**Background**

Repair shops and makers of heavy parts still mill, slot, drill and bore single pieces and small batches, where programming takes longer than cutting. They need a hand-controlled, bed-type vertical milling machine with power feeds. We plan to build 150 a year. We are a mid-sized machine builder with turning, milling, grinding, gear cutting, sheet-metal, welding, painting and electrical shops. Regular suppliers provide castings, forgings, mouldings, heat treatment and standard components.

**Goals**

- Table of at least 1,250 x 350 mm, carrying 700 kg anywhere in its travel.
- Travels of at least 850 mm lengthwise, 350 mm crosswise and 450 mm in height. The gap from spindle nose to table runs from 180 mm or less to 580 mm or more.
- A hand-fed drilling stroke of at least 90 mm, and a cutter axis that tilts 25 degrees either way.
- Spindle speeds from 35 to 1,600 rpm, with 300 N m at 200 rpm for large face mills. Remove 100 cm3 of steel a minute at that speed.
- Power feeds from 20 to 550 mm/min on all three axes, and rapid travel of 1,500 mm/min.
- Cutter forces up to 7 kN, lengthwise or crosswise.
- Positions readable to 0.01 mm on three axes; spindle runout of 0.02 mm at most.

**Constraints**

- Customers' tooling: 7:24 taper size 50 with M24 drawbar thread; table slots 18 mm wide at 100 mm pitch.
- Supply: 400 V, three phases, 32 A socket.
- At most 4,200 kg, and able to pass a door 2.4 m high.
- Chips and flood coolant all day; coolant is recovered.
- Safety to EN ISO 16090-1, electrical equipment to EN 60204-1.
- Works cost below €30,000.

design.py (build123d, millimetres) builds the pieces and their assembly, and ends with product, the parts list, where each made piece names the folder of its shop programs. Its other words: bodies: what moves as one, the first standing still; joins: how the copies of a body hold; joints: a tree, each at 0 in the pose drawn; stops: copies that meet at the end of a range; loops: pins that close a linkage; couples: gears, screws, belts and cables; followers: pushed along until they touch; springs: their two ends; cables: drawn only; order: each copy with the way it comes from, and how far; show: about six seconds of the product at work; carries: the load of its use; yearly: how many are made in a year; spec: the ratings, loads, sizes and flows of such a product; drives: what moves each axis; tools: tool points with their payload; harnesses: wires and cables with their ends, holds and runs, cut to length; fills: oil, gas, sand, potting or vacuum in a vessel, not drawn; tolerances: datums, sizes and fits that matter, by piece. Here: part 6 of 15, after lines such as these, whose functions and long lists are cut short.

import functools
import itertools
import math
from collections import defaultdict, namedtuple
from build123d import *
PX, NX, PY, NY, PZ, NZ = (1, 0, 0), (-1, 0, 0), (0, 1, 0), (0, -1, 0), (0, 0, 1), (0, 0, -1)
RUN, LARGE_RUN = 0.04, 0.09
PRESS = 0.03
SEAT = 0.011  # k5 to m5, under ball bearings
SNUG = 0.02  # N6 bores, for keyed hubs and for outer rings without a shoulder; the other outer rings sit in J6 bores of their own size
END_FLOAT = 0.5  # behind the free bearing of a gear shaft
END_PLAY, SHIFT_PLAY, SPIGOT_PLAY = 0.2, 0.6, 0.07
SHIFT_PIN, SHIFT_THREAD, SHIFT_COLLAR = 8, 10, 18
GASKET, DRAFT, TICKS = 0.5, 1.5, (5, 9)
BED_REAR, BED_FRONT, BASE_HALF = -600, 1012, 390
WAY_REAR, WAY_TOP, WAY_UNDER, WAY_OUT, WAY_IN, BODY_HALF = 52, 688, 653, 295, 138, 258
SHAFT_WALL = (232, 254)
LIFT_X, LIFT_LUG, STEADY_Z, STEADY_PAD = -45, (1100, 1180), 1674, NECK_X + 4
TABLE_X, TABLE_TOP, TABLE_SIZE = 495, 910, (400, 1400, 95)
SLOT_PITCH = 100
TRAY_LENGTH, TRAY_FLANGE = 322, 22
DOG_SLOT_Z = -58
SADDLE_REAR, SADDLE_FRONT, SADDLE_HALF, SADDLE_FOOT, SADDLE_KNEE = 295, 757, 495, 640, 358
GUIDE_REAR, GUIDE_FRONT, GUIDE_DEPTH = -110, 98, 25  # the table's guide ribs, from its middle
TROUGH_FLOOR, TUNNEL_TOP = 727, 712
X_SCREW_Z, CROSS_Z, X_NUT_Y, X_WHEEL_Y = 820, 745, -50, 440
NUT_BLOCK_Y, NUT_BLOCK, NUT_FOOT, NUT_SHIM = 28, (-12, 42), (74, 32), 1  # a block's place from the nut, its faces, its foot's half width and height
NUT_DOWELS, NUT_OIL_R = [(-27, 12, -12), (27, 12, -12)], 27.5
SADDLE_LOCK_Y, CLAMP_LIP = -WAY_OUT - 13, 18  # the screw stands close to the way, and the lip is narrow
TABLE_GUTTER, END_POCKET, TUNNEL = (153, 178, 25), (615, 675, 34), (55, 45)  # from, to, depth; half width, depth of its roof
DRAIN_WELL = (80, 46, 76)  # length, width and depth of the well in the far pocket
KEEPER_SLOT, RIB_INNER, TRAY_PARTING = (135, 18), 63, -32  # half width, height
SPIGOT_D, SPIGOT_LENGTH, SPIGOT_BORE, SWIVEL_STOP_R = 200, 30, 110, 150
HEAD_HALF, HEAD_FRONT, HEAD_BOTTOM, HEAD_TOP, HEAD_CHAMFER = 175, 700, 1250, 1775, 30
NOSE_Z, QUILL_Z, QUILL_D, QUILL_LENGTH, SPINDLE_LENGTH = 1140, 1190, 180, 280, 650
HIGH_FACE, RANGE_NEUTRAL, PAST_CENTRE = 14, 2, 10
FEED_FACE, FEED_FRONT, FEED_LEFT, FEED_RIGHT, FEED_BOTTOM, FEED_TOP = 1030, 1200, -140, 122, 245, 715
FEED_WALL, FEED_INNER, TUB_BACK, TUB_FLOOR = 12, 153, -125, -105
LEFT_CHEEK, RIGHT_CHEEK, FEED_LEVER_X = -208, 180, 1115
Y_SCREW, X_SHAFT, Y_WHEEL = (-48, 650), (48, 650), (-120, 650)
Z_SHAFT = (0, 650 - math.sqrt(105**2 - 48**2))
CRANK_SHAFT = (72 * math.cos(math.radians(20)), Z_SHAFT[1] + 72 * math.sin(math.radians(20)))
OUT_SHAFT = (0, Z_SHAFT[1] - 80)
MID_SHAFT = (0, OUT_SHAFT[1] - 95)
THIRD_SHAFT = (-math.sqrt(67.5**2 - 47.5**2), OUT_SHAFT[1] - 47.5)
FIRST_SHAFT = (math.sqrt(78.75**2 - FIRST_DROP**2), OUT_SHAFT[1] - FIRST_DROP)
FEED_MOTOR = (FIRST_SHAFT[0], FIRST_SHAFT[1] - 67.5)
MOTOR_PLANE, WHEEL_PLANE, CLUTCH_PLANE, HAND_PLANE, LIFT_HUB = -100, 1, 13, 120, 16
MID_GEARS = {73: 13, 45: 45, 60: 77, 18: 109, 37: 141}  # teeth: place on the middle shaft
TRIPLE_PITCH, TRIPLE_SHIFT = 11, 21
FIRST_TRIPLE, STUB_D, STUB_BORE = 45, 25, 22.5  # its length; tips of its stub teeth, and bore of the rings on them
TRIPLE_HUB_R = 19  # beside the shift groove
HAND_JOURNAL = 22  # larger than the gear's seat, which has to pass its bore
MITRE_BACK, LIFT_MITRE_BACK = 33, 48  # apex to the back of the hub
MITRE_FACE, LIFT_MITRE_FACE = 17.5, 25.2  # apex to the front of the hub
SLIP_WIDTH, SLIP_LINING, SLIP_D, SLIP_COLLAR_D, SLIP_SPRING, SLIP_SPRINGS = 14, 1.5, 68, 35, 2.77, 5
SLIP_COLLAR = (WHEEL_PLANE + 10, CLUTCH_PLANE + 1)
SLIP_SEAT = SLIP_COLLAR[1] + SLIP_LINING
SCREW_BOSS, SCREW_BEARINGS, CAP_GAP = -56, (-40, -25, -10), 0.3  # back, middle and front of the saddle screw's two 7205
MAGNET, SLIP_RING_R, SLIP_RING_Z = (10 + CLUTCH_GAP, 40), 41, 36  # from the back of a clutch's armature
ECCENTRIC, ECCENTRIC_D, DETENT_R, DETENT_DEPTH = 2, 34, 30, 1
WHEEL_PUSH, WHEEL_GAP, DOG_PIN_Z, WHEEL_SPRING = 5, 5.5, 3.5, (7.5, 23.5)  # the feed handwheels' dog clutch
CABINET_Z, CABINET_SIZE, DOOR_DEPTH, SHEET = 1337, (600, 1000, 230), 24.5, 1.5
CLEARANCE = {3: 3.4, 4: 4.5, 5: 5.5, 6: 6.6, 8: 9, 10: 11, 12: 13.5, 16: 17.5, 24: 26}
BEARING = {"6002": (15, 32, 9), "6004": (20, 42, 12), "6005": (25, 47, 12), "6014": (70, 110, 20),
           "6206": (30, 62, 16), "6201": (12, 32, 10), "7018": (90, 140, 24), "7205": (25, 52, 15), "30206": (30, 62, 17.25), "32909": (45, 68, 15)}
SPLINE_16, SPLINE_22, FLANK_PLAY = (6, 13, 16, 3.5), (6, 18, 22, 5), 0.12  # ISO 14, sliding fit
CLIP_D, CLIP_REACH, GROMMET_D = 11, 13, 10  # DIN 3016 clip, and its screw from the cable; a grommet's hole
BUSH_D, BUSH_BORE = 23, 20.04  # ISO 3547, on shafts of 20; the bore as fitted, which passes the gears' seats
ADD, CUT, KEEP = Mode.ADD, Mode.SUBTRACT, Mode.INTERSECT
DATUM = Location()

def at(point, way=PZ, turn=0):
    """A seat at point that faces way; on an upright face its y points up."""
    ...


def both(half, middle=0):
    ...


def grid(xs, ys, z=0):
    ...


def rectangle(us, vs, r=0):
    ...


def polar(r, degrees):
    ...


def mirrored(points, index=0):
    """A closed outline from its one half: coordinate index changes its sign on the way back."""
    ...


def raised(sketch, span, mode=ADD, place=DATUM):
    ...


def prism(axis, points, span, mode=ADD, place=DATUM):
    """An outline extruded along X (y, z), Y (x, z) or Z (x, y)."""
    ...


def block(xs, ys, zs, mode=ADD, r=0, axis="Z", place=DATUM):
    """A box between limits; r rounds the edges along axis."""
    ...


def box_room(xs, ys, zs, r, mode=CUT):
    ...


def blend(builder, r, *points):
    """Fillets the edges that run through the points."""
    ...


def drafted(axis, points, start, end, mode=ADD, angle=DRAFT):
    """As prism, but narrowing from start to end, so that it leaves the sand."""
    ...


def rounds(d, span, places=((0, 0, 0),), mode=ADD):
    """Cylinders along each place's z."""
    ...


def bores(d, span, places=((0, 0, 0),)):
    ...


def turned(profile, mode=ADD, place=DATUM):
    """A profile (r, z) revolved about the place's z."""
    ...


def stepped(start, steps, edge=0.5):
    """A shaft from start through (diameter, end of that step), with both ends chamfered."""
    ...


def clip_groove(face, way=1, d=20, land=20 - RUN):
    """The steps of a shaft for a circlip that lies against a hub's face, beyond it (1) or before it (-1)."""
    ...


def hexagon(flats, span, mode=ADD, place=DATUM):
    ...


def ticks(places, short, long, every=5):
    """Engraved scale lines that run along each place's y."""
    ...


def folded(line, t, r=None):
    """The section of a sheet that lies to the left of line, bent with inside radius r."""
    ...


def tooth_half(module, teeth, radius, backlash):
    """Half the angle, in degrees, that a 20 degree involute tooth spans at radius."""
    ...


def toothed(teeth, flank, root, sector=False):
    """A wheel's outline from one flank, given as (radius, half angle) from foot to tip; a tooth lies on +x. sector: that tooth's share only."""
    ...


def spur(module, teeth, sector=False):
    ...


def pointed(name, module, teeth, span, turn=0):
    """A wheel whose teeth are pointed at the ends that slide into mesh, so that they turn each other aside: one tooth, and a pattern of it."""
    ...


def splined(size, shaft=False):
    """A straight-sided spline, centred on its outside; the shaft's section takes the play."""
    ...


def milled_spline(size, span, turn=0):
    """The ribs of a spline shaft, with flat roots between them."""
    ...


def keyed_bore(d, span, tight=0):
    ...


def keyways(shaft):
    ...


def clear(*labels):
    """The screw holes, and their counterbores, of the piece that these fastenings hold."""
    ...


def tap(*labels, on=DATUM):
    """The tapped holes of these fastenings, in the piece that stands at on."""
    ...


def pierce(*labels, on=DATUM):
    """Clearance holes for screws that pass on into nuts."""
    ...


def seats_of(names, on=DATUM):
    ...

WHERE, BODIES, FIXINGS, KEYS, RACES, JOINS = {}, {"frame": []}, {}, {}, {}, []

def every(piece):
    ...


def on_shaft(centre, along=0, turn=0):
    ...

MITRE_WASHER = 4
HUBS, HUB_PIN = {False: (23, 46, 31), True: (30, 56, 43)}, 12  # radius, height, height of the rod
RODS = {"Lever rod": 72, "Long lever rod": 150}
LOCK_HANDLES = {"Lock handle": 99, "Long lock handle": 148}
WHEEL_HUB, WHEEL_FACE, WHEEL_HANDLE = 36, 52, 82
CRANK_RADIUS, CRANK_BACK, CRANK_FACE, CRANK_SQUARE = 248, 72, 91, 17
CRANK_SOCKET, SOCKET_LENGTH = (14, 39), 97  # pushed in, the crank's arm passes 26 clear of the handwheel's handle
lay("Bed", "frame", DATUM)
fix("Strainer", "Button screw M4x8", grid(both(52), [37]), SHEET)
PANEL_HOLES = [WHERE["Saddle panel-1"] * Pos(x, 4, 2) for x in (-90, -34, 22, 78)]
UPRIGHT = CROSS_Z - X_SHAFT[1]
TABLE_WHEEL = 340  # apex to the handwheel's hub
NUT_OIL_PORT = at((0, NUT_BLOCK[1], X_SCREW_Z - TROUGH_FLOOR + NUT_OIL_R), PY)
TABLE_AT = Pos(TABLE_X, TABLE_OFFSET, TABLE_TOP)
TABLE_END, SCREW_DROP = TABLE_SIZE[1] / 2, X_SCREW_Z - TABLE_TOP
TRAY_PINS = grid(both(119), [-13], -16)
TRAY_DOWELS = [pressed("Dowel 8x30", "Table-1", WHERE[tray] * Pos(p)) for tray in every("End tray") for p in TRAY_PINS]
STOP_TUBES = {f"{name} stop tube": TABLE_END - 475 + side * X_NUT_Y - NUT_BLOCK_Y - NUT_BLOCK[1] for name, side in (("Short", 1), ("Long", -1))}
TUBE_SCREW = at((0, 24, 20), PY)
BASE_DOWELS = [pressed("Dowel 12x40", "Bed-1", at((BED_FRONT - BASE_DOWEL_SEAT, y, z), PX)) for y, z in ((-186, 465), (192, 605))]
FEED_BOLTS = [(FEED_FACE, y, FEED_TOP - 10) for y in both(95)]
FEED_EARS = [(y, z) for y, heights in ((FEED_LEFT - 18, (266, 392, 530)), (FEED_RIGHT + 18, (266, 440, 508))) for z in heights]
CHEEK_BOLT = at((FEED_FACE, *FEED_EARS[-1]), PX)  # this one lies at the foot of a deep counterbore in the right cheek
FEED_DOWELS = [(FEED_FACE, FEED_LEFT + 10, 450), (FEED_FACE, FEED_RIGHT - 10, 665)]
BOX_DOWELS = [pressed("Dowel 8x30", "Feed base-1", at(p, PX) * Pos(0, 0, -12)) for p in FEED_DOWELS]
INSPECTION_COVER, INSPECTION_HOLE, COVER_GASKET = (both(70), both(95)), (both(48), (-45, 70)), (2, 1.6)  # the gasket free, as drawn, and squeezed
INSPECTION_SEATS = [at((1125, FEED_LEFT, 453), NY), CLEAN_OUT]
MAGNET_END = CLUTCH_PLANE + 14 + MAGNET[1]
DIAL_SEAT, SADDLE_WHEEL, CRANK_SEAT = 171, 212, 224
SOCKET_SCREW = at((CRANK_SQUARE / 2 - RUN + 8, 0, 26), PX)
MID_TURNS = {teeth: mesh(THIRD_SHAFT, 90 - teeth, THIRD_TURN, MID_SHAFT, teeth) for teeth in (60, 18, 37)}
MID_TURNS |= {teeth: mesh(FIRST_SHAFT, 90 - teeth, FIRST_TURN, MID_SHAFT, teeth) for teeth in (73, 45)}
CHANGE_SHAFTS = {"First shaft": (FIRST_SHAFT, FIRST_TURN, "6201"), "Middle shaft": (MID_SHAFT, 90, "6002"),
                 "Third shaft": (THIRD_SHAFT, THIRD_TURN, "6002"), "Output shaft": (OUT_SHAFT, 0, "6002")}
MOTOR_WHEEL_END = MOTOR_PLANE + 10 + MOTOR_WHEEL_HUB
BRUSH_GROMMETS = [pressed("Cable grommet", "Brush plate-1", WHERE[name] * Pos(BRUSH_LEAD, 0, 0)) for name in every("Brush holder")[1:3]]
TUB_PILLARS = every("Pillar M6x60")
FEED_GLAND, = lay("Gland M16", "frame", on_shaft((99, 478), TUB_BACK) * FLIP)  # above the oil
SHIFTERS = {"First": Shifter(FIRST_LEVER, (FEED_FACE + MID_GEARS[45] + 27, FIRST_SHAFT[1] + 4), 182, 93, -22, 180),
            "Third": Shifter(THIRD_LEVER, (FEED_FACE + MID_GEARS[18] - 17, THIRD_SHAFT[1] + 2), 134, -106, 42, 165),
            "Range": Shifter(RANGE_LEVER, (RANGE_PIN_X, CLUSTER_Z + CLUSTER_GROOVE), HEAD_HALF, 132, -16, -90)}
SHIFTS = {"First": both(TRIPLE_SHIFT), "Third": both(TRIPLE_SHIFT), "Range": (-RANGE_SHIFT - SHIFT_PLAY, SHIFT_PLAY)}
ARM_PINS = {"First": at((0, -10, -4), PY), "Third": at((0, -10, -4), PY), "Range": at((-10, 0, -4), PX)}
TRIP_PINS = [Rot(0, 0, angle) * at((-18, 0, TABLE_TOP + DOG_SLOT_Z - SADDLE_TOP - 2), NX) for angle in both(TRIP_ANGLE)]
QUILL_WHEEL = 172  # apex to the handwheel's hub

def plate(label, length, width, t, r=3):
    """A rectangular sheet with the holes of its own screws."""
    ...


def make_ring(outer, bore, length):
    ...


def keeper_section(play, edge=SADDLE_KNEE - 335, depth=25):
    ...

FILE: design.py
def make_saddle_keeper():
    with BuildPart() as keeper:
        prism("X", keeper_section(RUN), both((SADDLE_FRONT - SADDLE_REAR) / 2))
        clear("Saddle keeper")
        tap("Reader angle", "Tie mount", on=WHERE["Saddle keeper-1"])
    return keeper.part


def make_short_keeper():
    with BuildPart() as keeper:
        prism("X", keeper_section(RUN), both(99))
        clear("Short keeper")
        tap("Saddle switch", on=WHERE["Short keeper-2"])
    return keeper.part


def make_clamp_block():
    """It bears on the saddle with its heel, and its screw draws the lip up against the way: 45 from the heel and 23 from the lip, which gets two thirds of the force."""
    with BuildPart() as clamp:
        prism("X", keeper_section(0, 27, 28), both(32.8))
        block(both(33), (-41, 13), (0, 1), CUT)
        block(both(33), (-80, -41 - CLAMP_LIP), (-20, 28), CUT)
        bores(CLEARANCE[12], (-28, 0), seats_of(["Short lock screw-2"], WHERE["Clamp block-1"]))
    return clamp.part


def make_saddle_wiper(label, side):
    with BuildPart() as wiper:
        prism("Z", [(side * x, y) for x, y in [(-154, 0), (0, 0), (0, -44), (31, -44), (31, 21), (-154, 21)]], (0, 6))
        clear(label)
    return wiper.part


def make_lock_screw(length):
    with BuildPart() as screw:
        stepped(-length, [(9, -40), (12, 0), (20, 42)])
        bores(10, both(10), [at((0, 0, 32), PX)])
    return screw.part


def make_lock_handle(name):
    length = LOCK_HANDLES[name]
    with BuildPart() as handle:
        turned([(0, 0), (5 + PRESS / 2, 0), (5 + PRESS / 2, 20), (4.5, 22), (4.5, length - 35), (8, length - 4, 4), (0, length)])
    return handle.part


def make_saddle_cover():
    with BuildPart() as cover:
        block(both(100), both(47), (0, 10), r=5)
        chamfer(cover.edges().group_by(Axis.Z)[-1], 1.5)
        clear("Saddle cover")
    return cover.part


def make_saddle_panel():
    with BuildPart() as panel:
        plate("Saddle panel", 236, 70, 2)
        bores(22.5, (-2, 0), [WHERE["Saddle panel-1"].inverse() * p for p in PANEL_HOLES])
    return panel.part


def make_panel_visor():
    half, top, bottom = 125, 59, -37
    with BuildPart() as visor:
        prism("Y", folded([(-half, 45), (-half, 0), (half, 0), (half, 45)], 2), (bottom, top - 5))
        prism("X", [(bottom, 10), (top - 5, 45), (bottom, 45)], both(half), CUT)
        prism("X", folded([(bottom, 0), (top, 0), (top, 46)], 2), both(half - 5))
        block(both(half), (top - 2, top), (5, 46))
        block((-108, 100), (-18, 24), (0, 2), CUT, r=8)
        pierce("Saddle panel", on=WHERE["Panel visor-1"])
    return visor.part


def make_reader_angle():
    with BuildPart() as angle:
        prism("X", folded([(-12, 0), (47, 0), (47, 33)], 4, 5), both(35))
        clear("Reader angle")
        tap("Saddle reader", on=WHERE["Reader angle-1"])
    return angle.part


def make_rule_pointer():
    with BuildPart() as pointer:
        prism("Z", [(-15, 0), (-6, -11), (22, -11, 2), (22, 11, 2), (-6, 11)], (0, 4))
        clear("Rule pointer")
    return pointer.part


def end_holes(*ends):
    """M5 holes for the mitre washers' screws, at (place along the shaft, way out)."""
    bores(5, (-15, 0), [at((0, 0, z), way) for z, way in ends])


def make_upright_shaft():
    with BuildPart() as shaft:
        stepped(MITRE_FACE, [(20 + SEAT, MITRE_BACK), (20 - RUN, UPRIGHT - MITRE_BACK), (20 + SEAT, UPRIGHT - MITRE_FACE)])
        keyways("Upright shaft")
        end_holes((MITRE_FACE, NZ), (UPRIGHT - MITRE_FACE, PZ))
    return shaft.part


def make_cross_shaft():
    with BuildPart() as shaft:
        stepped(25 - SADDLE_HALF, [(20 - RUN, X_NUT_Y - 12), (20 + PRESS, X_NUT_Y + 12), *clip_groove(X_SHAFT[0] + MITRE_FACE, -1), (20 + SEAT, X_SHAFT[0] + MITRE_BACK),
                                   (20 - RUN, X_WHEEL_Y - MITRE_BACK), (20 + SEAT, X_WHEEL_Y - MITRE_FACE)])
        keyways("Cross shaft")
        end_holes((X_WHEEL_Y - MITRE_FACE, PZ))
    return shaft.part


def make_keyed_gear(module, teeth, width, bore=20, turn=0, hub=0):
    with BuildPart() as gear:
        raised(spur(module, teeth), (0, width), place=Rot(0, 0, turn))
        if hub:
            rounds(36, (-hub, 0))
        keyed_bore(bore, (-hub, width))
    return gear.part


def make_cross_gear():
    with BuildPart() as gear:
        raised(spur(2.5, 30), (0, 24))
        rounds(32, (END_PLAY - 4, 28 - END_PLAY))  # the hub locates the shaft between the nut's blocks
        keyed_bore(20, (-4, 28))
    return gear.part


def make_mitre_washer():
    with BuildPart() as washer:
        turned([(2.75, 0), (12, 0), (12, MITRE_WASHER - 1), (11, MITRE_WASHER), (5.6, MITRE_WASHER), (2.75, MITRE_WASHER - 2.85)])  # for ISO 10642 M5
    return washer.part


def make_table_nut():
    with BuildPart() as nut:
        stepped(-32, [(45 + PRESS, -16), (56, -12), (52 + PRESS, 16), (45 + PRESS, 32)])
        bores(32, both(32))  # Tr32x6
        keyways("Table nut")
    return nut.part

def make_nut_block():
    """It takes the table's whole thrust one way: 12 kN load its inner screws with 11 kN each, and its neck with 18 N/mm2."""
    height, (half, foot), (inner, outer) = X_SCREW_Z - TROUGH_FLOOR, NUT_FOOT, NUT_BLOCK
    screw, shoulder = [at((0, 0, height), PY)], inner + BEARING["32909"][2] + NUT_SHIM
    with BuildPart() as housing:
        prism("Y", mirrored([(half, 0), (half, foot), (42, foot, 11), (42, height)]), NUT_BLOCK)
        rounds(84, NUT_BLOCK, screw)
        bores(68 - PRESS, (inner, shoulder), screw)  # 32909
        bores(60, (shoulder, shoulder + 3), screw)
        bores(34, NUT_BLOCK, screw)
        bores(BUSH_D, NUT_BLOCK, [at((0, 0, CROSS_Z - TROUGH_FLOOR), PY)])
        bores(8, (-10, 0), [NUT_OIL_PORT])
        bores(4, (shoulder - outer, 0), [NUT_OIL_PORT])  # drips on the screw and the rollers, at the nut's end
        bores(8, (0, 32), NUT_DOWELS)
        clear("Nut block")
    return housing.part


def make_shaft_block():
    with BuildPart() as housing:
        prism("Y", mirrored([(40, 0), (40, 12), (18, 12, 5.5), (18, 36, 12)]), both(12))
        bores(BUSH_D, both(12), [at((0, 0, CROSS_Z - TROUGH_FLOOR), PY)])
        clear("Shaft block")
    return housing.part


def make_shaft_cap():
    with BuildPart() as cap:
        prism("Z", mirrored([(18, -26, 8), (42, -16, 8), (30, 24, 12)]), (0, 6))
        rounds(32 - RUN, (-55, 0))
        bores(BUSH_D, (-55, -20))
        clear("Shaft cap")
    return cap.part


def make_wheel_sleeve(label, inside, seat, outside):
    """The plain bearing of a handwheel's shaft: it goes in with the mitre gear on."""
    with BuildPart() as sleeve:
        stepped(END_PLAY - inside, [(34, -seat), (56 - RUN, 0), (82, outside - END_PLAY)], 1)
        bores(20, (-inside, outside))
        clear(label)
    return sleeve.part


def wheel_end(seat):
    """The handwheel's seat, and the M12 end."""
    return [(20 - RUN, seat + WHEEL_HUB), (12, seat + WHEEL_HUB + 14)]


def dog_pin_hole(seat):
    bores(6, both(10), [at((0, 0, seat + WHEEL_GAP + DOG_PIN_Z), PX)])


def make_table_wheel_shaft():
    with BuildPart() as shaft:
        stepped(MITRE_FACE, [(20 + SEAT, MITRE_BACK), *wheel_end(TABLE_WHEEL + WHEEL_GAP)])
        keyways("Table wheel shaft")
        end_holes((MITRE_FACE, NZ))
        dog_pin_hole(TABLE_WHEEL)
    return shaft.part


def make_quill_wheel_shaft():
    with BuildPart() as shaft:
        stepped(MITRE_FACE, [(20 + SEAT, MITRE_BACK), *wheel_end(QUILL_WHEEL)])
        keyways("Quill wheel shaft")
        end_holes((MITRE_FACE, NZ))
    return shaft.part


def dial_ticks(count=60):
    ticks([Rot(0, 0, 360 * k / count) * at((40, 0, 0), PX) for k in range(count)], *TICKS)


def make_dial():
    with BuildPart() as dial:
        turned([(10, 0), (40, 0), (40, 16), (38, 17), (38, 31), (37, 32), (10, 32)])
        dial_ticks()
        bores(6, (0, 40), [at((0, 0, 24), PX)])
    return dial.part


def make_end_dial():
    with BuildPart() as dial:
        turned([(10, 0), (40, 0), (40, 16), (38, 17), (38, 29), (37, 30), (29, 30), (29, 34), (27, 36), (0, 36), (0, 20), (10, 20)])
        dial_ticks()
        clear("End dial")
    return dial.part


WHEEL_PROFILE = [(0, 0), (23, 0), (25, 8, 4), (74, 29), (92.5, 29, 6), (92.5, WHEEL_FACE, 3), (72, WHEEL_FACE, 2), (70, 39, 3), (25, 21, 3), (21, WHEEL_HUB), (0, WHEEL_HUB)]


def cast_handwheel():
    with BuildPart() as wheel:
        turned(WHEEL_PROFILE)
        with BuildSketch() as windows:
            Circle(69)
            Circle(29, mode=CUT)
            with PolarLocations(45, 3):
                Rectangle(90, 22, mode=CUT)
            fillet(windows.vertices(), 9)
        extrude(amount=WHEEL_FACE, mode=CUT)
    return wheel.part


def make_handwheel():
    with BuildPart() as wheel:
        add(cast_handwheel())
        keyed_bore(20, (0, WHEEL_HUB))
        bores(8, (WHEEL_FACE - 15, WHEEL_FACE), [(WHEEL_HANDLE, 0)])
    return wheel.part


DOG_SLOT, DOG_SLOT_FLOOR = (43, 6.5), DOG_PIN_Z + 3 + WHEEL_PUSH


def dog_clutch():
    for d, depth in ((20, WHEEL_HUB), (29, WHEEL_SPRING[1]), (38, 2 * DOG_PIN_Z)):  # bearing, spring room, room for the free pin
        bores(d, (0, depth))
    with BuildSketch() as slots:
        for angle in (0, 90):
            SlotOverall(*DOG_SLOT, rotation=angle)
    raised(slots.sketch, (0, DOG_SLOT_FLOOR), CUT)


def make_feed_handwheel():
    with BuildPart() as wheel:
        add(cast_handwheel())
        dog_clutch()
        bores(8, (WHEEL_FACE - 15, WHEEL_FACE), [(WHEEL_HANDLE, 0)])
    return wheel.part


def make_handle():
    with BuildPart() as handle:
        stepped(-12, [(8, 0), (16, 98)], 1)
    return handle.part


T_SLOT = mirrored([(9, 0), (9, -18), (15, -18), (15, -30)])  # T-slot 18
DOG_T_SLOT = mirrored([(0, 4), (-7, 4), (-7, 7.5), (-14, 7.5)], 1)  # T-slot 8
TABLE_RIBS = ((GUIDE_REAR, -RIB_INNER), (RIB_INNER, GUIDE_FRONT))


def gutter_section(side):
    near, far, depth = TABLE_GUTTER
    return [(side * near, 0), (side * (near + 2), -depth, 6), (side * (far - 2), -depth, 6), (side * far, 0)]


def tunnel_section(depths=1):
    half, roof = TUNNEL
    return mirrored([(half + 2 * depths, -roof - depths * (TABLE_SIZE[2] - roof)), (half, -roof, 12)])


def cast_table():
    half, depth, length = TABLE_SIZE[0] / 2, TABLE_SIZE[2], both(TABLE_END)
    with BuildPart() as table:
        block(both(half), length, (-depth, 0))
        for xs in TABLE_RIBS:
            block(xs, length, (-depth - GUIDE_DEPTH - RUN, -depth))
        prism("Y", tunnel_section(), length, CUT)  # the screw's tunnel
    return table.part


def make_table():
    near, far, depth = END_POCKET
    with BuildPart() as table:
        add(cast_table())
        for side in (-1, 1):  # coolant gutters and end pockets
            prism("Y", gutter_section(side), both(near + 25), CUT)
            block(both(TABLE_GUTTER[1]), (side * near, side * far), (-depth, 0), CUT, r=12)
        for x in (-SLOT_PITCH, 0, SLOT_PITCH):
            prism("Y", T_SLOT, both(near + 25), CUT, Pos(x, 0, 0))
        prism("Y", DOG_T_SLOT, both(TABLE_END), CUT, Pos(TABLE_SIZE[0] / 2, 0, DOG_SLOT_Z))
        bores(8, (-2, 16), seats_of(TRAY_DOWELS, TABLE_AT))
        block(both(DRAIN_WELL[0] / 2), both(DRAIN_WELL[1] / 2), (depth - DRAIN_WELL[2], 0), CUT, r=12, place=seats_of(["Table strainer-1"], TABLE_AT)[0])
        bores(33.25, (-32, 0), seats_of(["Drain elbow-1"], TABLE_AT))  # G1
        tap("Table keeper", "End tray", "Table scale", "Scale cover", "Table strainer", on=TABLE_AT)
    return table.part


def make_table_strainer():
    with BuildPart() as strainer:
        block((-DRAIN_WELL[0] / 2 - 3, DRAIN_WELL[0] / 2 + 20), both(DRAIN_WELL[1] / 2 + 5), (0, SHEET), r=12)
        bores(4, (0, SHEET), grid(range(-36, 37, 6), range(-18, 19, 6)))
        clear("Table strainer")
    return strainer.part


def make_table_keeper():
    with BuildPart() as keeper:
        block((-17, 52), both(TABLE_END), (0, 15))
        clear("Table keeper")
    return keeper.part


TRAY_STOCK, NUT_SEAT_D, NUT_SEAT_WIDTH, NUT_SEAT_Y = 4, 125, 10, SCREW_DROP - 40  # the nut's seat is a side cutter's


def cast_end_tray():
    """It carries the screw's end, and shields the saddle's ways. z runs away from the table; the mould parts in the tray's floor."""
    half, bottom = TABLE_SIZE[0] / 2, 1 - TABLE_SIZE[2]
    plan = mirrored([(half, -TRAY_STOCK), (half, TRAY_LENGTH, 8)])
    with BuildPart() as tray:
        for end in (0, bottom):
            drafted("Y", plan, TRAY_PARTING, end)
        prism("X", [(0, TRAY_FLANGE), (-21, TRAY_LENGTH), (0, TRAY_LENGTH)], both(half), CUT)
        with BuildPart(mode=CUT) as basin:
            drafted("Y", rectangle(both(half - 12), (TRAY_FLANGE, TRAY_LENGTH + 20)), 10, TRAY_PARTING - 1)
            prism("X", [(-31, 0), (-23, TRAY_LENGTH + 20), (-40, TRAY_LENGTH + 20), (-40, 0)], both(half), CUT)
            fillet(basin.edges(), 4)
        with BuildPart(mode=CUT) as hollow:
            drafted("Y", rectangle(both(half - 10), (TRAY_FLANGE, TRAY_LENGTH - 10)), bottom - 10, TRAY_PARTING)
            prism("X", [(-41, 0), (-33, TRAY_LENGTH), (0, TRAY_LENGTH), (0, 0)], both(half), CUT)
            fillet(hollow.edges(), 6)
        with BuildPart():  # the screw's lug
            drafted("Y", rectangle(both(60), (-TRAY_STOCK, TRAY_FLANGE + 6)), TRAY_PARTING, SCREW_DROP - 22)
            prism("Z", mirrored([(48, TRAY_PARTING - 3), (17, SCREW_DROP - 22, 20)]), both(50), KEEP)
    return tray.part


def make_end_tray():
    with BuildPart() as tray:
        add(cast_end_tray())
        block(both(TABLE_SIZE[0] / 2), (SCREW_DROP - 30, 0), (-TRAY_STOCK, 0), CUT)
        bores(NUT_SEAT_D, (TRAY_FLANGE, TRAY_FLANGE + NUT_SEAT_WIDTH), [(0, NUT_SEAT_Y)])
        bores(20.5, (0, TRAY_FLANGE), [(0, SCREW_DROP)])
        bores(8, (0, 42), TRAY_PINS)
        clear("End tray")
    return tray.part


def make_table_screw():
    with BuildPart() as screw:
        stepped(-TABLE_END - 45, [(20, -TABLE_END), (32, TABLE_END), (20, TABLE_END + 45)], 1.5)  # Tr32x6, open at the far end for the nut
    return screw.part


STOP_TUBE = (42.4, 5)  # diameter, wall


def make_stop_tube(name):
    with BuildPart() as tube:
        add(make_ring(STOP_TUBE[0], STOP_TUBE[0] - 2 * STOP_TUBE[1], STOP_TUBES[name]))
        bores(6, (-12, 0), [TUBE_SCREW])
    return tube.part


def make_table_dog():
    with BuildPart() as dog:
        prism("Y", mirrored([(25, 0), (25, 3), (12, 3), (12, 10)]), both(10))
        clear("Table dog")
    return dog.part


RULE_TICKS = ([Pos(x, -6, 1) for x in range(-500, 501, 10)], 6, 11)  # centimetre lines only


def make_table_rule():
    with BuildPart() as rule:
        block(both(510), both(8), (0, 1), r=2)
        ticks(*RULE_TICKS)
    return rule.part


def make_scale_cover():
    with BuildPart() as cover:
        prism("X", folded([(-38, 43), (0, 43), (0, 0), (18, 0)], SHEET), both(600))
        clear("Scale cover")
    return cover.part


# ======================================================================== Feed box

TUB_ROOM, FEED_WINDOW, LID_OPENING = ((-76, 110), (317, 522)), ((-119, 106), (263, 358)), (both(48), both(75))


def cast_feed_base():
    """The gears' rear plate, with a tub that reaches into the bed. Its x is the machine's y, its y the height, its z the shafts' length."""
    back = BED_FRONT - FEED_FACE
    with BuildPart() as base:
        prism("Z", [(-206, 230, 12), (206, 230, 12), (206, WAY_TOP - 2, 12), (FEED_RIGHT, WAY_TOP - 2, 6), (FEED_RIGHT, FEED_TOP, 8), (FEED_LEFT, FEED_TOP, 8),
                    (FEED_LEFT, WAY_TOP - 2, 6), (-206, WAY_TOP - 2, 12)], (back, 0))
        block((-88, 122), (305, 534), (TUB_BACK, back), r=24)
        rounds(190, (TUB_BACK, TUB_FLOOR), [FEED_MOTOR])
        rounds(70, (SCREW_BOSS, back), [Y_SCREW])
        fillet([edge for wire in base.faces().filter_by(Plane.XY).sort_by_distance((150, 600, back))[0].inner_wires() for edge in wire.edges()], 3)
        block(*TUB_ROOM, (TUB_FLOOR, 0), CUT, r=14)
    return base.part

def make_feed_base():
    with BuildPart() as base:
        add(cast_feed_base())
        bores(130 + SPIGOT_PLAY, (TUB_BACK, TUB_BACK + 4), [FEED_MOTOR])  # IEC 90 B5
        bores(52, (TUB_BACK, TUB_FLOOR), [FEED_MOTOR])
        change_shafts = [FIRST_SHAFT, MID_SHAFT, THIRD_SHAFT, OUT_SHAFT]
        bores(32, (TUB_FLOOR - 9, TUB_FLOOR), change_shafts)
        bores(27, (TUB_FLOOR - 10, TUB_FLOOR), change_shafts)
        bores(52, (SCREW_BEARINGS[0], 0), [Y_SCREW])  # two 7205, back to back
        bores(45, (SCREW_BOSS, 0), [Y_SCREW])
        bores(47, (-12, 0), [X_SHAFT, Z_SHAFT])
        bores(40, (BED_FRONT - FEED_FACE - 3, 0), [X_SHAFT, Z_SHAFT])
        on = WHERE["Feed base-1"]
        bores(8, (-6, 12), seats_of(BOX_DOWELS, on))
        bores(12, (0, 40), seats_of(BASE_DOWELS, on))
        bores(16, (TUB_BACK - TUB_FLOOR, 0), seats_of([FEED_GLAND], on))
        bores(6, (-11, 0), seats_of(every("Pillar M6x70") + TUB_PILLARS, on))
        bores(18, (0, 2), seats_of(TUB_PILLARS, on))
        clear("Feed base", "Feed box")
        tap("Feed motor", "Gear oil pump", "Bearing cap", "Feed ears", "Hose clip", on=on)
    return base.part


BOX_JOINT, BOX_INSIDE = FEED_FACE + GASKET, ((FEED_LEFT + FEED_WALL, FEED_RIGHT - FEED_WALL), (FEED_BOTTOM + FEED_WALL, FEED_TOP - FEED_WALL))
HAND_BOSS, CORED_SEAT = HAND_PLANE + 14 + END_PLAY, 26
DRAIN_SUMP = [(0, -FEED_WALL), (19, -FEED_WALL, 5), (22, -38), (0, -38)]  # cored into the drain's boss, which is then as thick as the wall
SHIFT_AXES = [at((s.pivot[0], 0, s.pivot[1]), PY) for s in (SHIFTERS["First"], SHIFTERS["Third"])]
AXIS_SHAFTS = [on_shaft(centre) for centre in (Y_SCREW, X_SHAFT, Z_SHAFT)]


def box_ears(span, place=DATUM):
    for y, z in FEED_EARS:
        inward = -math.copysign(1, y)
        prism("Z", [(y + inward * 22, z - 12), (y + inward * 22, z + 12), (y - inward * 11, z + 12, 10), (y - inward * 11, z - 12, 10)], span, place=place)


def cast_feed_box():
    inner_front, (left, right), cheek = FEED_FACE + FEED_INNER, BOX_INSIDE[0], both(68, FEED_LEVER_X)
    with BuildPart() as box:
        block((BOX_JOINT, FEED_FRONT), (FEED_LEFT, FEED_RIGHT), (FEED_BOTTOM, FEED_TOP), r=8, axis="X")
        fillet(box.faces().sort_by(Axis.X)[-1].edges(), 5)
        block(cheek, (LEFT_CHEEK, FEED_LEFT), (553, 707), r=6, axis="Y")
        block(cheek, (FEED_RIGHT, RIGHT_CHEEK), (472, 625), r=6, axis="Y")
        block(both(68), both(95), (-10, 0), r=8, place=WHERE["Lid gasket-1"])
        rounds(66, (-25, 0), seats_of(["Oil plug-2"]))
        fillet([edge for face in box.faces() for wire in face.inner_wires() for edge in wire.edges()], 4)
        box_room((FEED_FACE - 10, inner_front), *BOX_INSIDE, 5)
        box_room(both(55, FEED_LEVER_X), (LEFT_CHEEK + 17, left + 10), (567, 695), 6)
        box_room(both(55, FEED_LEVER_X), (right - 10, RIGHT_CHEEK - 17), (486, 611), 6)
        turned(DRAIN_SUMP, CUT, WHERE["Oil plug-2"])
        rounds(18, (GASKET, 29), [at(p, PX) for p in FEED_BOLTS + FEED_DOWELS])
        box_ears((GASKET, FIXINGS["Feed ears"].grip), WHERE["Feed base-1"])
        rounds(28, (GASKET, cheek[1] - FEED_FACE), [CHEEK_BOLT])
        # Bosses of the hand shafts, shift levers and bearings
        turned([(0, HAND_BOSS), (18, HAND_BOSS), (18, FEED_INNER), (34, FEED_INNER), (34, 196, 6), (24, 200, 3), (24, SADDLE_WHEEL - END_PLAY), (0, SADDLE_WHEEL - END_PLAY)], place=on_shaft(Y_WHEEL))
        bores(82, (0, 40), [on_shaft(Y_SCREW, FEED_FRONT - FEED_FACE)])  # room for the dial
        rounds(42, (HAND_BOSS, CRANK_SEAT - 4), [on_shaft(CRANK_SHAFT)])
        rounds(22, (SHIFTERS["First"].arm + 8 + END_PLAY, SHIFTERS["First"].face), SHIFT_AXES[:1])
        rounds(36, (right, SHIFTERS["Third"].face), SHIFT_AXES)
        rounds(56, (FEED_INNER - 5, FEED_INNER), AXIS_SHAFTS)
        blend(box, 3, *[(inner_front, y, z + 28) for y, z in (Y_SCREW, X_SHAFT, Z_SHAFT)], *[(x, CRANK_SHAFT[0], CRANK_SHAFT[1] + 21) for x in (inner_front, FEED_FRONT)])
        bores(CORED_SEAT, (FEED_INNER - 5, FEED_FRONT - FEED_FACE), AXIS_SHAFTS)
        # Openings under the lid, the side cover and the chart plate
        block(*INSPECTION_HOLE, (-FEED_WALL, 0), CUT, r=10, place=INSPECTION_SEATS[0])
        block(*LID_OPENING, (-30, 0), CUT, r=10, place=WHERE["Feed lid-1"])
        block((inner_front - 5, FEED_FRONT), *FEED_WINDOW, CUT, r=4, axis="X")
    return box.part


def make_feed_box():
    depth = FEED_FRONT - FEED_FACE
    with BuildPart() as box:
        add(cast_feed_box())
        with BuildPart(mode=CUT):
            rounds(HAND_JOURNAL, (HAND_BOSS, CRANK_SEAT), [on_shaft(Y_WHEEL), on_shaft(CRANK_SHAFT)])
            rounds(12, (100, SHIFTERS["First"].face), SHIFT_AXES)
            rounds(12, (FEED_LEFT + 4, 0), SHIFT_AXES[1:])
        # Bearing and seal seats in the front wall
        with BuildPart(mode=CUT):
            rounds(42, (155, depth), AXIS_SHAFTS)
            rounds(35, (FEED_INNER - 5, depth), AXIS_SHAFTS)
            rounds(72, (depth - 2.5, depth), [on_shaft(X_SHAFT)])
        with BuildPart(mode=CUT):
            for centre, _, number in CHANGE_SHAFTS.values():
                rounds(32, (0, BEARING[number][2] + END_FLOAT), [on_shaft(centre, FEED_INNER)])
                rounds(27, (0, BEARING[number][2] + END_FLOAT + 1), [on_shaft(centre, FEED_INNER)])
        # Tapped ports and dowel holes
        with BuildPart(mode=CUT):
            rounds(22, (-17, 0), seats_of(every("Feed switch")[1:]))
            rounds(27, (-FEED_WALL, 0), seats_of(["Sight glass-1"]))
            rounds(16, (-40, 0), seats_of(["Oil plug-2"]))
            rounds(10, (0, 30), seats_of(every("Ball plunger")[:2]))
            rounds(8, (0, 32), seats_of(BOX_DOWELS))
        clear("Feed ears")
        bores(18, (FIXINGS["Feed ears"].grip, depth), [CHEEK_BOLT])
        tap("Feed box", "Feed lid", "Feed chart plate", "Lever plate", "Inspection cover")
    return box.part


def make_box_gasket():
    holes = [p[1:] for p in FEED_BOLTS + FEED_DOWELS]
    with BuildPart() as gasket:
        block((FEED_LEFT, FEED_RIGHT), (FEED_BOTTOM, FEED_TOP), (0, GASKET), r=8)
        block(*BOX_INSIDE, (0, GASKET), CUT)
        rounds(18, (0, GASKET), holes)
        box_ears((0, GASKET))
        bores(9, (0, GASKET), holes + FEED_EARS)
    return gasket.part


def make_lid_gasket():
    with BuildPart() as gasket:
        block(both(66), both(93), (0, GASKET), r=7)
        block(*LID_OPENING, (0, GASKET), CUT, r=10)
        pierce("Feed lid", on=WHERE["Lid gasket-1"])
    return gasket.part


def make_cover_gasket():
    with BuildPart() as gasket:
        block(*INSPECTION_COVER, (0, COVER_GASKET[0]), r=5)
        block(*INSPECTION_HOLE, (0, COVER_GASKET[0]), CUT, r=10)
        bores(CLEARANCE[6], (-10, 0), FIXINGS["Inspection cover"].seats)
    return gasket.part


def make_inspection_cover():
    with BuildPart() as cover:
        block(*INSPECTION_COVER, (0, 10), r=5)
        chamfer(cover.edges().group_by(Axis.Z)[-1], 1.5)
        clear("Inspection cover")
    return cover.part


def make_window_gasket():
    middle = WHERE["Window gasket-1"].position
    with BuildPart() as gasket:
        block(both(126), both(107), (0, GASKET), r=3)
        block([y - middle.Y for y in FEED_WINDOW[0]], [z - middle.Z for z in FEED_WINDOW[1]], (0, GASKET), CUT, r=4)
        bores(CLEARANCE[4], (-4, 0), FIXINGS["Feed chart plate"].seats)
    return gasket.part


def make_brush_plate():
    on = WHERE["Brush plate-1"]
    with BuildPart() as sheet:
        prism("Z", mirrored([(22, 578, 5), (26, 558, 4), (100, 558, 5), (100, 630, 5)]), (0, 5))
        clear("Brush plate")
        bores(GROMMET_D, (-5, 0), seats_of(BRUSH_GROMMETS, on))
        tap("Brush holder", "Box terminals", "Tie mount", on=on)
    return sheet.part


def make_rear_brush_plate():
    with BuildPart() as sheet:
        block((SLIP_RING_R + 1, 94), (461, 515), (0, 5), r=6)
        clear("Rear brush plate")
        tap("Brush holder", on=WHERE["Rear brush plate-1"])
    return sheet.part


def make_slip_gear():
    """The output pinion: it runs free on a bush, and its hub carries the clutch's disc and centres the lining."""
    with BuildPart() as gear:
        raised(spur(2, 20), (0, SLIP_WIDTH))
        rounds(34 - RUN, (SLIP_WIDTH, 2 * SLIP_WIDTH + 1))
        bores(BUSH_D, (0, 2 * SLIP_WIDTH + 1))
        keyways("Slip gear")
    return gear.part


def make_slip_disc(bore):
    with BuildPart() as disc:
        rounds(SLIP_D, (0, SLIP_WIDTH))
        keyed_bore(bore, (0, SLIP_WIDTH))
    return disc.part


def make_pump_eccentric():
    with BuildPart() as cam:
        rounds(ECCENTRIC_D, (0, 12), [(ECCENTRIC, 0)])
        keyed_bore(20, (0, 12))
    return cam.part


def make_feed_lid():
    with BuildPart() as lid:
        block(both(66), both(93), (0, 10), r=7)
        chamfer(lid.edges().group_by(Axis.Z)[-1], 1.5)
        bores(16, (0, 10))
        clear("Feed lid")
    return lid.part


def make_lever_plate():
    with BuildPart() as sheet:
        plate("Lever plate", 130, 150, 1, r=5)
        bores(24, (0, 1), seats_of(["Feed switch-2"], WHERE["Lever plate-1"]))
    return sheet.part


CLUTCH_STEPS = [(20 - RUN, CLUTCH_PLANE + 14 + MAGNET[0]), (20 + SEAT, MAGNET_END), *clip_groove(MAGNET_END)]
HAND_STEPS, LIFT_STEPS = ([*clip_groove(HAND_PLANE - hub, -1), (20 + SEAT, HAND_PLANE + 14)] for hub in (0, LIFT_HUB))
DIAL_STEPS = [*clip_groove(HAND_PLANE + 14), (20 + SEAT, 167), (20 - RUN, DIAL_SEAT + 20)]
SADDLE_THREAD = (330 - FEED_FACE, -70)


def make_bearing_cap():
    """Its spigot clamps the outer rings of the two 7205; the flange stays clear of the base."""
    with BuildPart() as cap:
        stepped(SCREW_BEARINGS[2], [(52 - RUN, CAP_GAP), (79, FIXINGS["Bearing cap"].grip)])
        bores(45, (SCREW_BEARINGS[2], FIXINGS["Bearing cap"].grip))
        clear("Bearing cap")
    return cap.part


def make_saddle_screw():
    with BuildPart() as screw:
        stepped(SADDLE_THREAD[0], [(32, SADDLE_THREAD[1]), (24.5, SADDLE_THREAD[1] + 10), (32, SCREW_BEARINGS[0]), (25 + SEAT, SCREW_BEARINGS[2]),
                                   (25, CLUTCH_PLANE), *CLUTCH_STEPS, *HAND_STEPS, *DIAL_STEPS])  # Tr32x6
        keyways("Saddle screw")
        tap("End dial", on=WHERE["Saddle screw-1"])
    return screw.part


X_SPLINE = (SHAFT_WALL[1] - FEED_FACE, -200)


def make_spline_shaft():
    """Its tail carries no more than the shaft's weight: a js5 journal, which is pushed into its bearing in the bed by hand."""
    with BuildPart() as shaft:
        stepped(X_SPLINE[0] - 10, [(15, X_SPLINE[0] - 1), (17.2, -20), (25 + SEAT, 0), (29, CLUTCH_PLANE), *CLUTCH_STEPS, (20 - RUN, 155), (20 + SEAT, 167)])
        milled_spline(SPLINE_22, X_SPLINE)
        keyways("Spline shaft")
    return shaft.part


def make_lift_shaft():
    with BuildPart() as shaft:
        stepped(LIFT_X + 26 - FEED_FACE, [(20 + SEAT, 20 - FEED_FACE), (24, -20), (25 + SEAT, 0), (29, CLUTCH_PLANE), *CLUTCH_STEPS, *LIFT_STEPS, *DIAL_STEPS])
        keyways("Lift shaft")
        end_holes((LIFT_X + 26 - FEED_FACE, NZ))
        tap("End dial", on=WHERE["Lift shaft-1"])
    return shaft.part


def make_loose_gear(module, teeth, width):
    """It runs free on a bush, and carries a clutch's armature on its hub."""
    with BuildPart() as gear:
        raised(spur(module, teeth), (0, width))
        rounds(35 + PRESS, (width, width + 10.1))
        bores(23, (0, width + 11))
    return gear.part


def make_pinion(module, teeth, bore, hub, face):
    """A motor's pinion, with its hub against the shaft's shoulder."""
    with BuildPart() as gear:
        raised(spur(module, teeth), face)
        rounds(hub, (0, face[0]))
        keyed_bore(bore, (0, face[1]), SNUG)
    return gear.part


def make_saddle_wheel_shaft():
    with BuildPart() as shaft:
        stepped(HAND_PLANE - 4, [*HAND_STEPS, (HAND_JOURNAL - RUN, SADDLE_WHEEL), (27, SADDLE_WHEEL + 4), *wheel_end(SADDLE_WHEEL + WHEEL_GAP)])
        keyways("Saddle wheel shaft")
        dog_pin_hole(SADDLE_WHEEL)
    return shaft.part


def make_crank_shaft():
    with BuildPart() as shaft:
        stepped(HAND_PLANE - LIFT_HUB - 4, [*LIFT_STEPS, (HAND_JOURNAL - RUN, CRANK_SEAT - 4), (30, CRANK_SEAT)])
        block(both(CRANK_SQUARE / 2 - RUN), both(CRANK_SQUARE / 2 - RUN), (CRANK_SEAT, CRANK_SEAT + 38))
        keyways("Crank shaft")
    return shaft.part


def make_crank_socket():
    with BuildPart() as socket:
        stepped(0, [(34, SOCKET_LENGTH), *wheel_end(SOCKET_LENGTH + WHEEL_GAP)])
        bores(24.5, (0, CRANK_SOCKET[0]))
        bores(CRANK_SQUARE + 0.5, (0, CRANK_SOCKET[1] + 7))  # the broach's pilot and chip room
        block(both(CRANK_SQUARE / 2), both(CRANK_SQUARE / 2), CRANK_SOCKET, CUT)
        bores(6, (-10, 2), [SOCKET_SCREW])
        dog_pin_hole(SOCKET_LENGTH)
    return socket.part


def cast_crank(stock=0):
    """The mould parts in the plane of the arm."""
    with BuildPart() as crank:
        turned([(0, -stock), (25, -stock / 2), (25, WHEEL_HUB + 2), (0, WHEEL_HUB + 3)])
        for side in (-1, 1):
            drafted("Y", [(18, 12), (74, CRANK_BACK, 25), (CRANK_RADIUS, CRANK_BACK + 2), (CRANK_RADIUS, CRANK_FACE - 3), (64, CRANK_FACE - 1, 30), (18, 32)], 0, side * 10, angle=4)
        turned([(0, CRANK_BACK), (14, CRANK_BACK + 0.5), (14, CRANK_FACE + stock / 2), (0, CRANK_FACE + stock)], place=Pos(CRANK_RADIUS, 0, 0))
    return crank.part


def make_crank():
    with BuildPart() as crank:
        add(cast_crank())
        dog_clutch()
        bores(32, (WHEEL_HUB, WHEEL_HUB + 4))
        bores(8, (CRANK_FACE - 15, CRANK_FACE), [(CRANK_RADIUS, 0)])
    return crank.part


FIRST_SPLINE, THIRD_SPLINE, CUTTER_RELIEF = (MID_GEARS[73], FEED_INNER), (MID_GEARS[60] - 13, FEED_INNER), 4
MID_PINION, THIRD_PINION = (MID_GEARS[18], MID_GEARS[18] + 10), (WHEEL_PLANE, WHEEL_PLANE + 10)
SLIP_THREAD = (SLIP_SEAT + 55, SLIP_SEAT + 68)


def make_first_shaft():
    start, hub_end = FIRST_SPLINE[0], MOTOR_WHEEL_END
    with BuildPart() as shaft:
        stepped(TUB_FLOOR - 9, [(15 + SEAT, TUB_FLOOR), (20 + PRESS, hub_end), *clip_groove(hub_end), (20 - RUN, start), (12.4, FEED_INNER), (12 + SEAT / 2, FEED_INNER + 10)])
        milled_spline(SPLINE_16, (start + CUTTER_RELIEF, FEED_INNER), 30)
        keyways("First shaft")
    return shaft.part


def make_middle_shaft():
    with BuildPart() as shaft:
        stepped(TUB_FLOOR - 9, [(15 + SEAT, TUB_FLOOR), *clip_groove(MID_GEARS[73] - 12, -1), (20 + SEAT, FEED_INNER - 1.5), (15 + SEAT, FEED_INNER + 9)])
        keyways("Middle shaft")
        pointed("Middle shaft", 1.5, 18, MID_PINION, MID_TURNS[18] - 90)
    return shaft.part


def make_third_shaft():
    start = THIRD_SPLINE[0]
    with BuildPart() as shaft:
        stepped(TUB_FLOOR - 9, [(15 + SEAT, TUB_FLOOR), (20, start), (17.2, FEED_INNER), (15 + SEAT, FEED_INNER + 9)])
        raised(spur(1.5, 18), THIRD_PINION)
        milled_spline(SPLINE_22, (start + CUTTER_RELIEF, FEED_INNER))
    return shaft.part


def make_output_shaft():
    with BuildPart() as shaft:
        stepped(TUB_FLOOR - 9, [(15 + SEAT, TUB_FLOOR), (20 - RUN, MOTOR_PLANE + 20.3), (20 + SEAT, WHEEL_PLANE - 10.3), (20 - RUN, SLIP_COLLAR[0]), (SLIP_COLLAR_D, SLIP_COLLAR[1]),
                                (20 - RUN, SLIP_THREAD[0] - 2), (18.4, SLIP_THREAD[0]), (20, SLIP_THREAD[1]), (18, FEED_INNER), (15 + SEAT, FEED_INNER + 9)])  # M20x1
        keyways("Output shaft")
    return shaft.part


def make_rapid_gear():
    with BuildPart() as gear:
        add(make_loose_gear(1.5, 45, 10))
        turned(rectangle((11.5, 13), (TUB_FLOOR - MOTOR_PLANE + END_PLAY, 0)))
    return gear.part


def shift_groove(middle, pin, outer, floor):
    near, far = both(pin / 2 + SHIFT_PLAY, middle)
    return [(outer, near), (floor, near), (floor, far), (outer, far)]


def make_change_gear(name, module, teeth, width, bore=20, turn=0):
    with BuildPart() as gear:
        pointed(name, module, teeth, (0, width), turn)
        keyed_bore(bore, (0, width))
    return gear.part


def make_first_triple():
    """The pinion's teeth run on along the sleeve, turned down to stubs: the two rings are pressed on their tips and driven by their flanks."""
    with BuildPart() as sleeve:
        pointed("First triple", 1.5, 17, (0, FIRST_TRIPLE))
        turned(rectangle(((STUB_D + PRESS) / 2, STUB_D), (TRIPLE_PITCH, FIRST_TRIPLE)), CUT)
        raised(splined(SPLINE_16), (0, FIRST_TRIPLE), CUT, Rot(0, 0, 30))
    return sleeve.part


def stub_hole():
    base = 1.5 * 17 / 2 * math.cos(math.radians(20))
    radii = [base + (STUB_D / 2 - base) * share for share in (0, 0.4, 1)]
    return toothed(17, [(r, tooth_half(1.5, 17, r, RUN)) for r in radii], STUB_BORE / 2)


def make_stub_ring():
    with BuildPart() as gear:
        pointed("Gear ring 45", 1.5, 45, (0, 10))
        raised(stub_hole(), (0, 10), CUT)
    return gear.part


def make_grooved_ring():
    end = FIRST_TRIPLE - 2 * TRIPLE_PITCH
    with BuildPart() as gear:
        pointed("Gear ring 30", 1.5, 30, (0, 10))
        turned([(0, -1), (TRIPLE_HUB_R, -1), *shift_groove(16, SHIFT_PIN, TRIPLE_HUB_R, 15.5), (TRIPLE_HUB_R, end), (0, end)])
        raised(stub_hole(), (-1, end), CUT)
    return gear.part


def make_third_triple():
    with BuildPart() as sleeve:
        pointed("Third triple", 1.5, 30, (0, TRIPLE_PITCH))
        turned([(0, -13), (TRIPLE_HUB_R, -13), *shift_groove(-6, SHIFT_PIN, TRIPLE_HUB_R, 15), (TRIPLE_HUB_R, 1),
                (17 + PRESS / 2, 1), (17 + PRESS / 2, 32), (12.5, 32), (12.5, 34), (0, 34)])
        raised(splined(SPLINE_22), (-13, 34), CUT)
        keyways("Third triple")
    return sleeve.part


def make_shift_shaft(name):
    s = SHIFTERS[name]
    inner = FEED_LEFT + FEED_WALL - 7 if s.reach > 0 else s.arm
    with BuildPart() as shaft:
        stepped(inner - s.face, [(12 - RUN, 20)])
        bores(4, both(6), [at((0, 0, HUB_PIN + END_PLAY), PY)])
        bores(4, (0, 20), seats_of([every("Arm pin")[list(SHIFTERS).index(name)]], WHERE[f"{name} shift shaft-1"]))
    return shaft.part


def shift_rate(name):
    """Millimetres that a triple slides for a degree of its lever about +y: the mean over the pin's arc"""
    s, (low, high) = SHIFTERS[name], SHIFTS[name]
    reach, start = math.dist(s.pivot, s.pin), s.pin[0] - s.pivot[0]
    return (high - low) / math.degrees(math.asin((start + high) / reach) - math.asin((start + low) / reach))


def lever_range(name):
    return sorted(end / shift_rate(name) for end in SHIFTS[name])


def make_shift_pin(name):
    """A dog screw, M10x1, that is drawn tight against the back of its arm."""
    with BuildPart() as pin:
        stepped(-1.5, [(SHIFT_COLLAR, 0), (SHIFT_THREAD, 8), (SHIFT_PIN, 8 + abs(SHIFTERS[name].reach))])
        hexagon(13, (-6, -1.5))
    return pin.part


def make_shift_arm(name):
    """Its sector has a hole for the detent's ball at each gear."""
    s = SHIFTERS[name]
    length, tip = math.dist(s.pivot, s.pin), SHIFT_COLLAR / 2
    detents = [polar(DETENT_R, -math.copysign(1, s.reach) * angle) for angle in {0, *lever_range(name)}]
    wide = round(max(abs(y) for _, y in detents)) + 8
    with BuildPart() as arm:
        prism("Z", mirrored([(-10, 11, 9), (8, 11, 8), (DETENT_R - 10, wide, 6), (DETENT_R + 4, wide, 6), (length + tip, tip, tip - 1)], 1), (-8, 0))
        bores(12, (-8, 0))
        bores(SHIFT_THREAD, (-8, 0), [(length, 0)])
        bores(4.5, (-8, 0), detents)
        bores(4, (-1, 21), [ARM_PINS[name]])
    return arm.part


def make_range_arm():
    """The crank of the range fork, with a hole for the detent's ball at each end of its swing."""
    length = math.dist(*SHIFTERS["Range"][:2])
    with BuildPart() as arm:
        prism("Z", mirrored([(-38, 16, 14), (-16, 38, 14), (14, 38, 8), (29, 12, 8)], 1), (-8, 0))
        bores(12, (-8, 0))
        bores(SHIFT_THREAD, (-8, 0), [(length, 0)])
        bores(4.5, (-8, 0), [polar(DETENT_R, angle) for angle in both(90 - PAST_CENTRE)])
        bores(4, (-28, 39), [ARM_PINS["Range"]])
    return arm.part


def make_lever_hub(large):
    radius, height, rod_z = HUBS[large]
    with BuildPart() as hub:
        stepped(0, [(2 * radius, height)], 2)
        bores(12, (0, 22))
        bores(4, both(radius), [at((0, 0, HUB_PIN), PY)])
        bores(15, (radius - 2, radius), [at((0, 0, rod_z), PX)])
        bores(10, (radius - 20, radius), [at((0, 0, rod_z), PX)])
    return hub.part


def make_trip_hub():
    with BuildPart() as hub:
        add(make_lever_hub(True))
        bores(6, (-2, 15), TRIP_PINS)
    return hub.part


def make_lever_rod(name):
    with BuildPart() as rod:
        stepped(-14, [(10, 0), (14, RODS[name]), (10, RODS[name] + 16)], 1)
    return rod.part


# ======================================================================== Head

def head_plan(rear, inset=0):
    front, half = HEAD_FRONT - inset, HEAD_HALF - inset
    return mirrored([(rear, half, 4), (front - HEAD_CHAMFER, half, 6), (front, half - HEAD_CHAMFER, 6)], 1)


CORED_QUILL = QUILL_D - 12
SPIGOT_STEPS = [(176, SPIGOT_LENGTH), (SPIGOT_D - RUN, 21)]
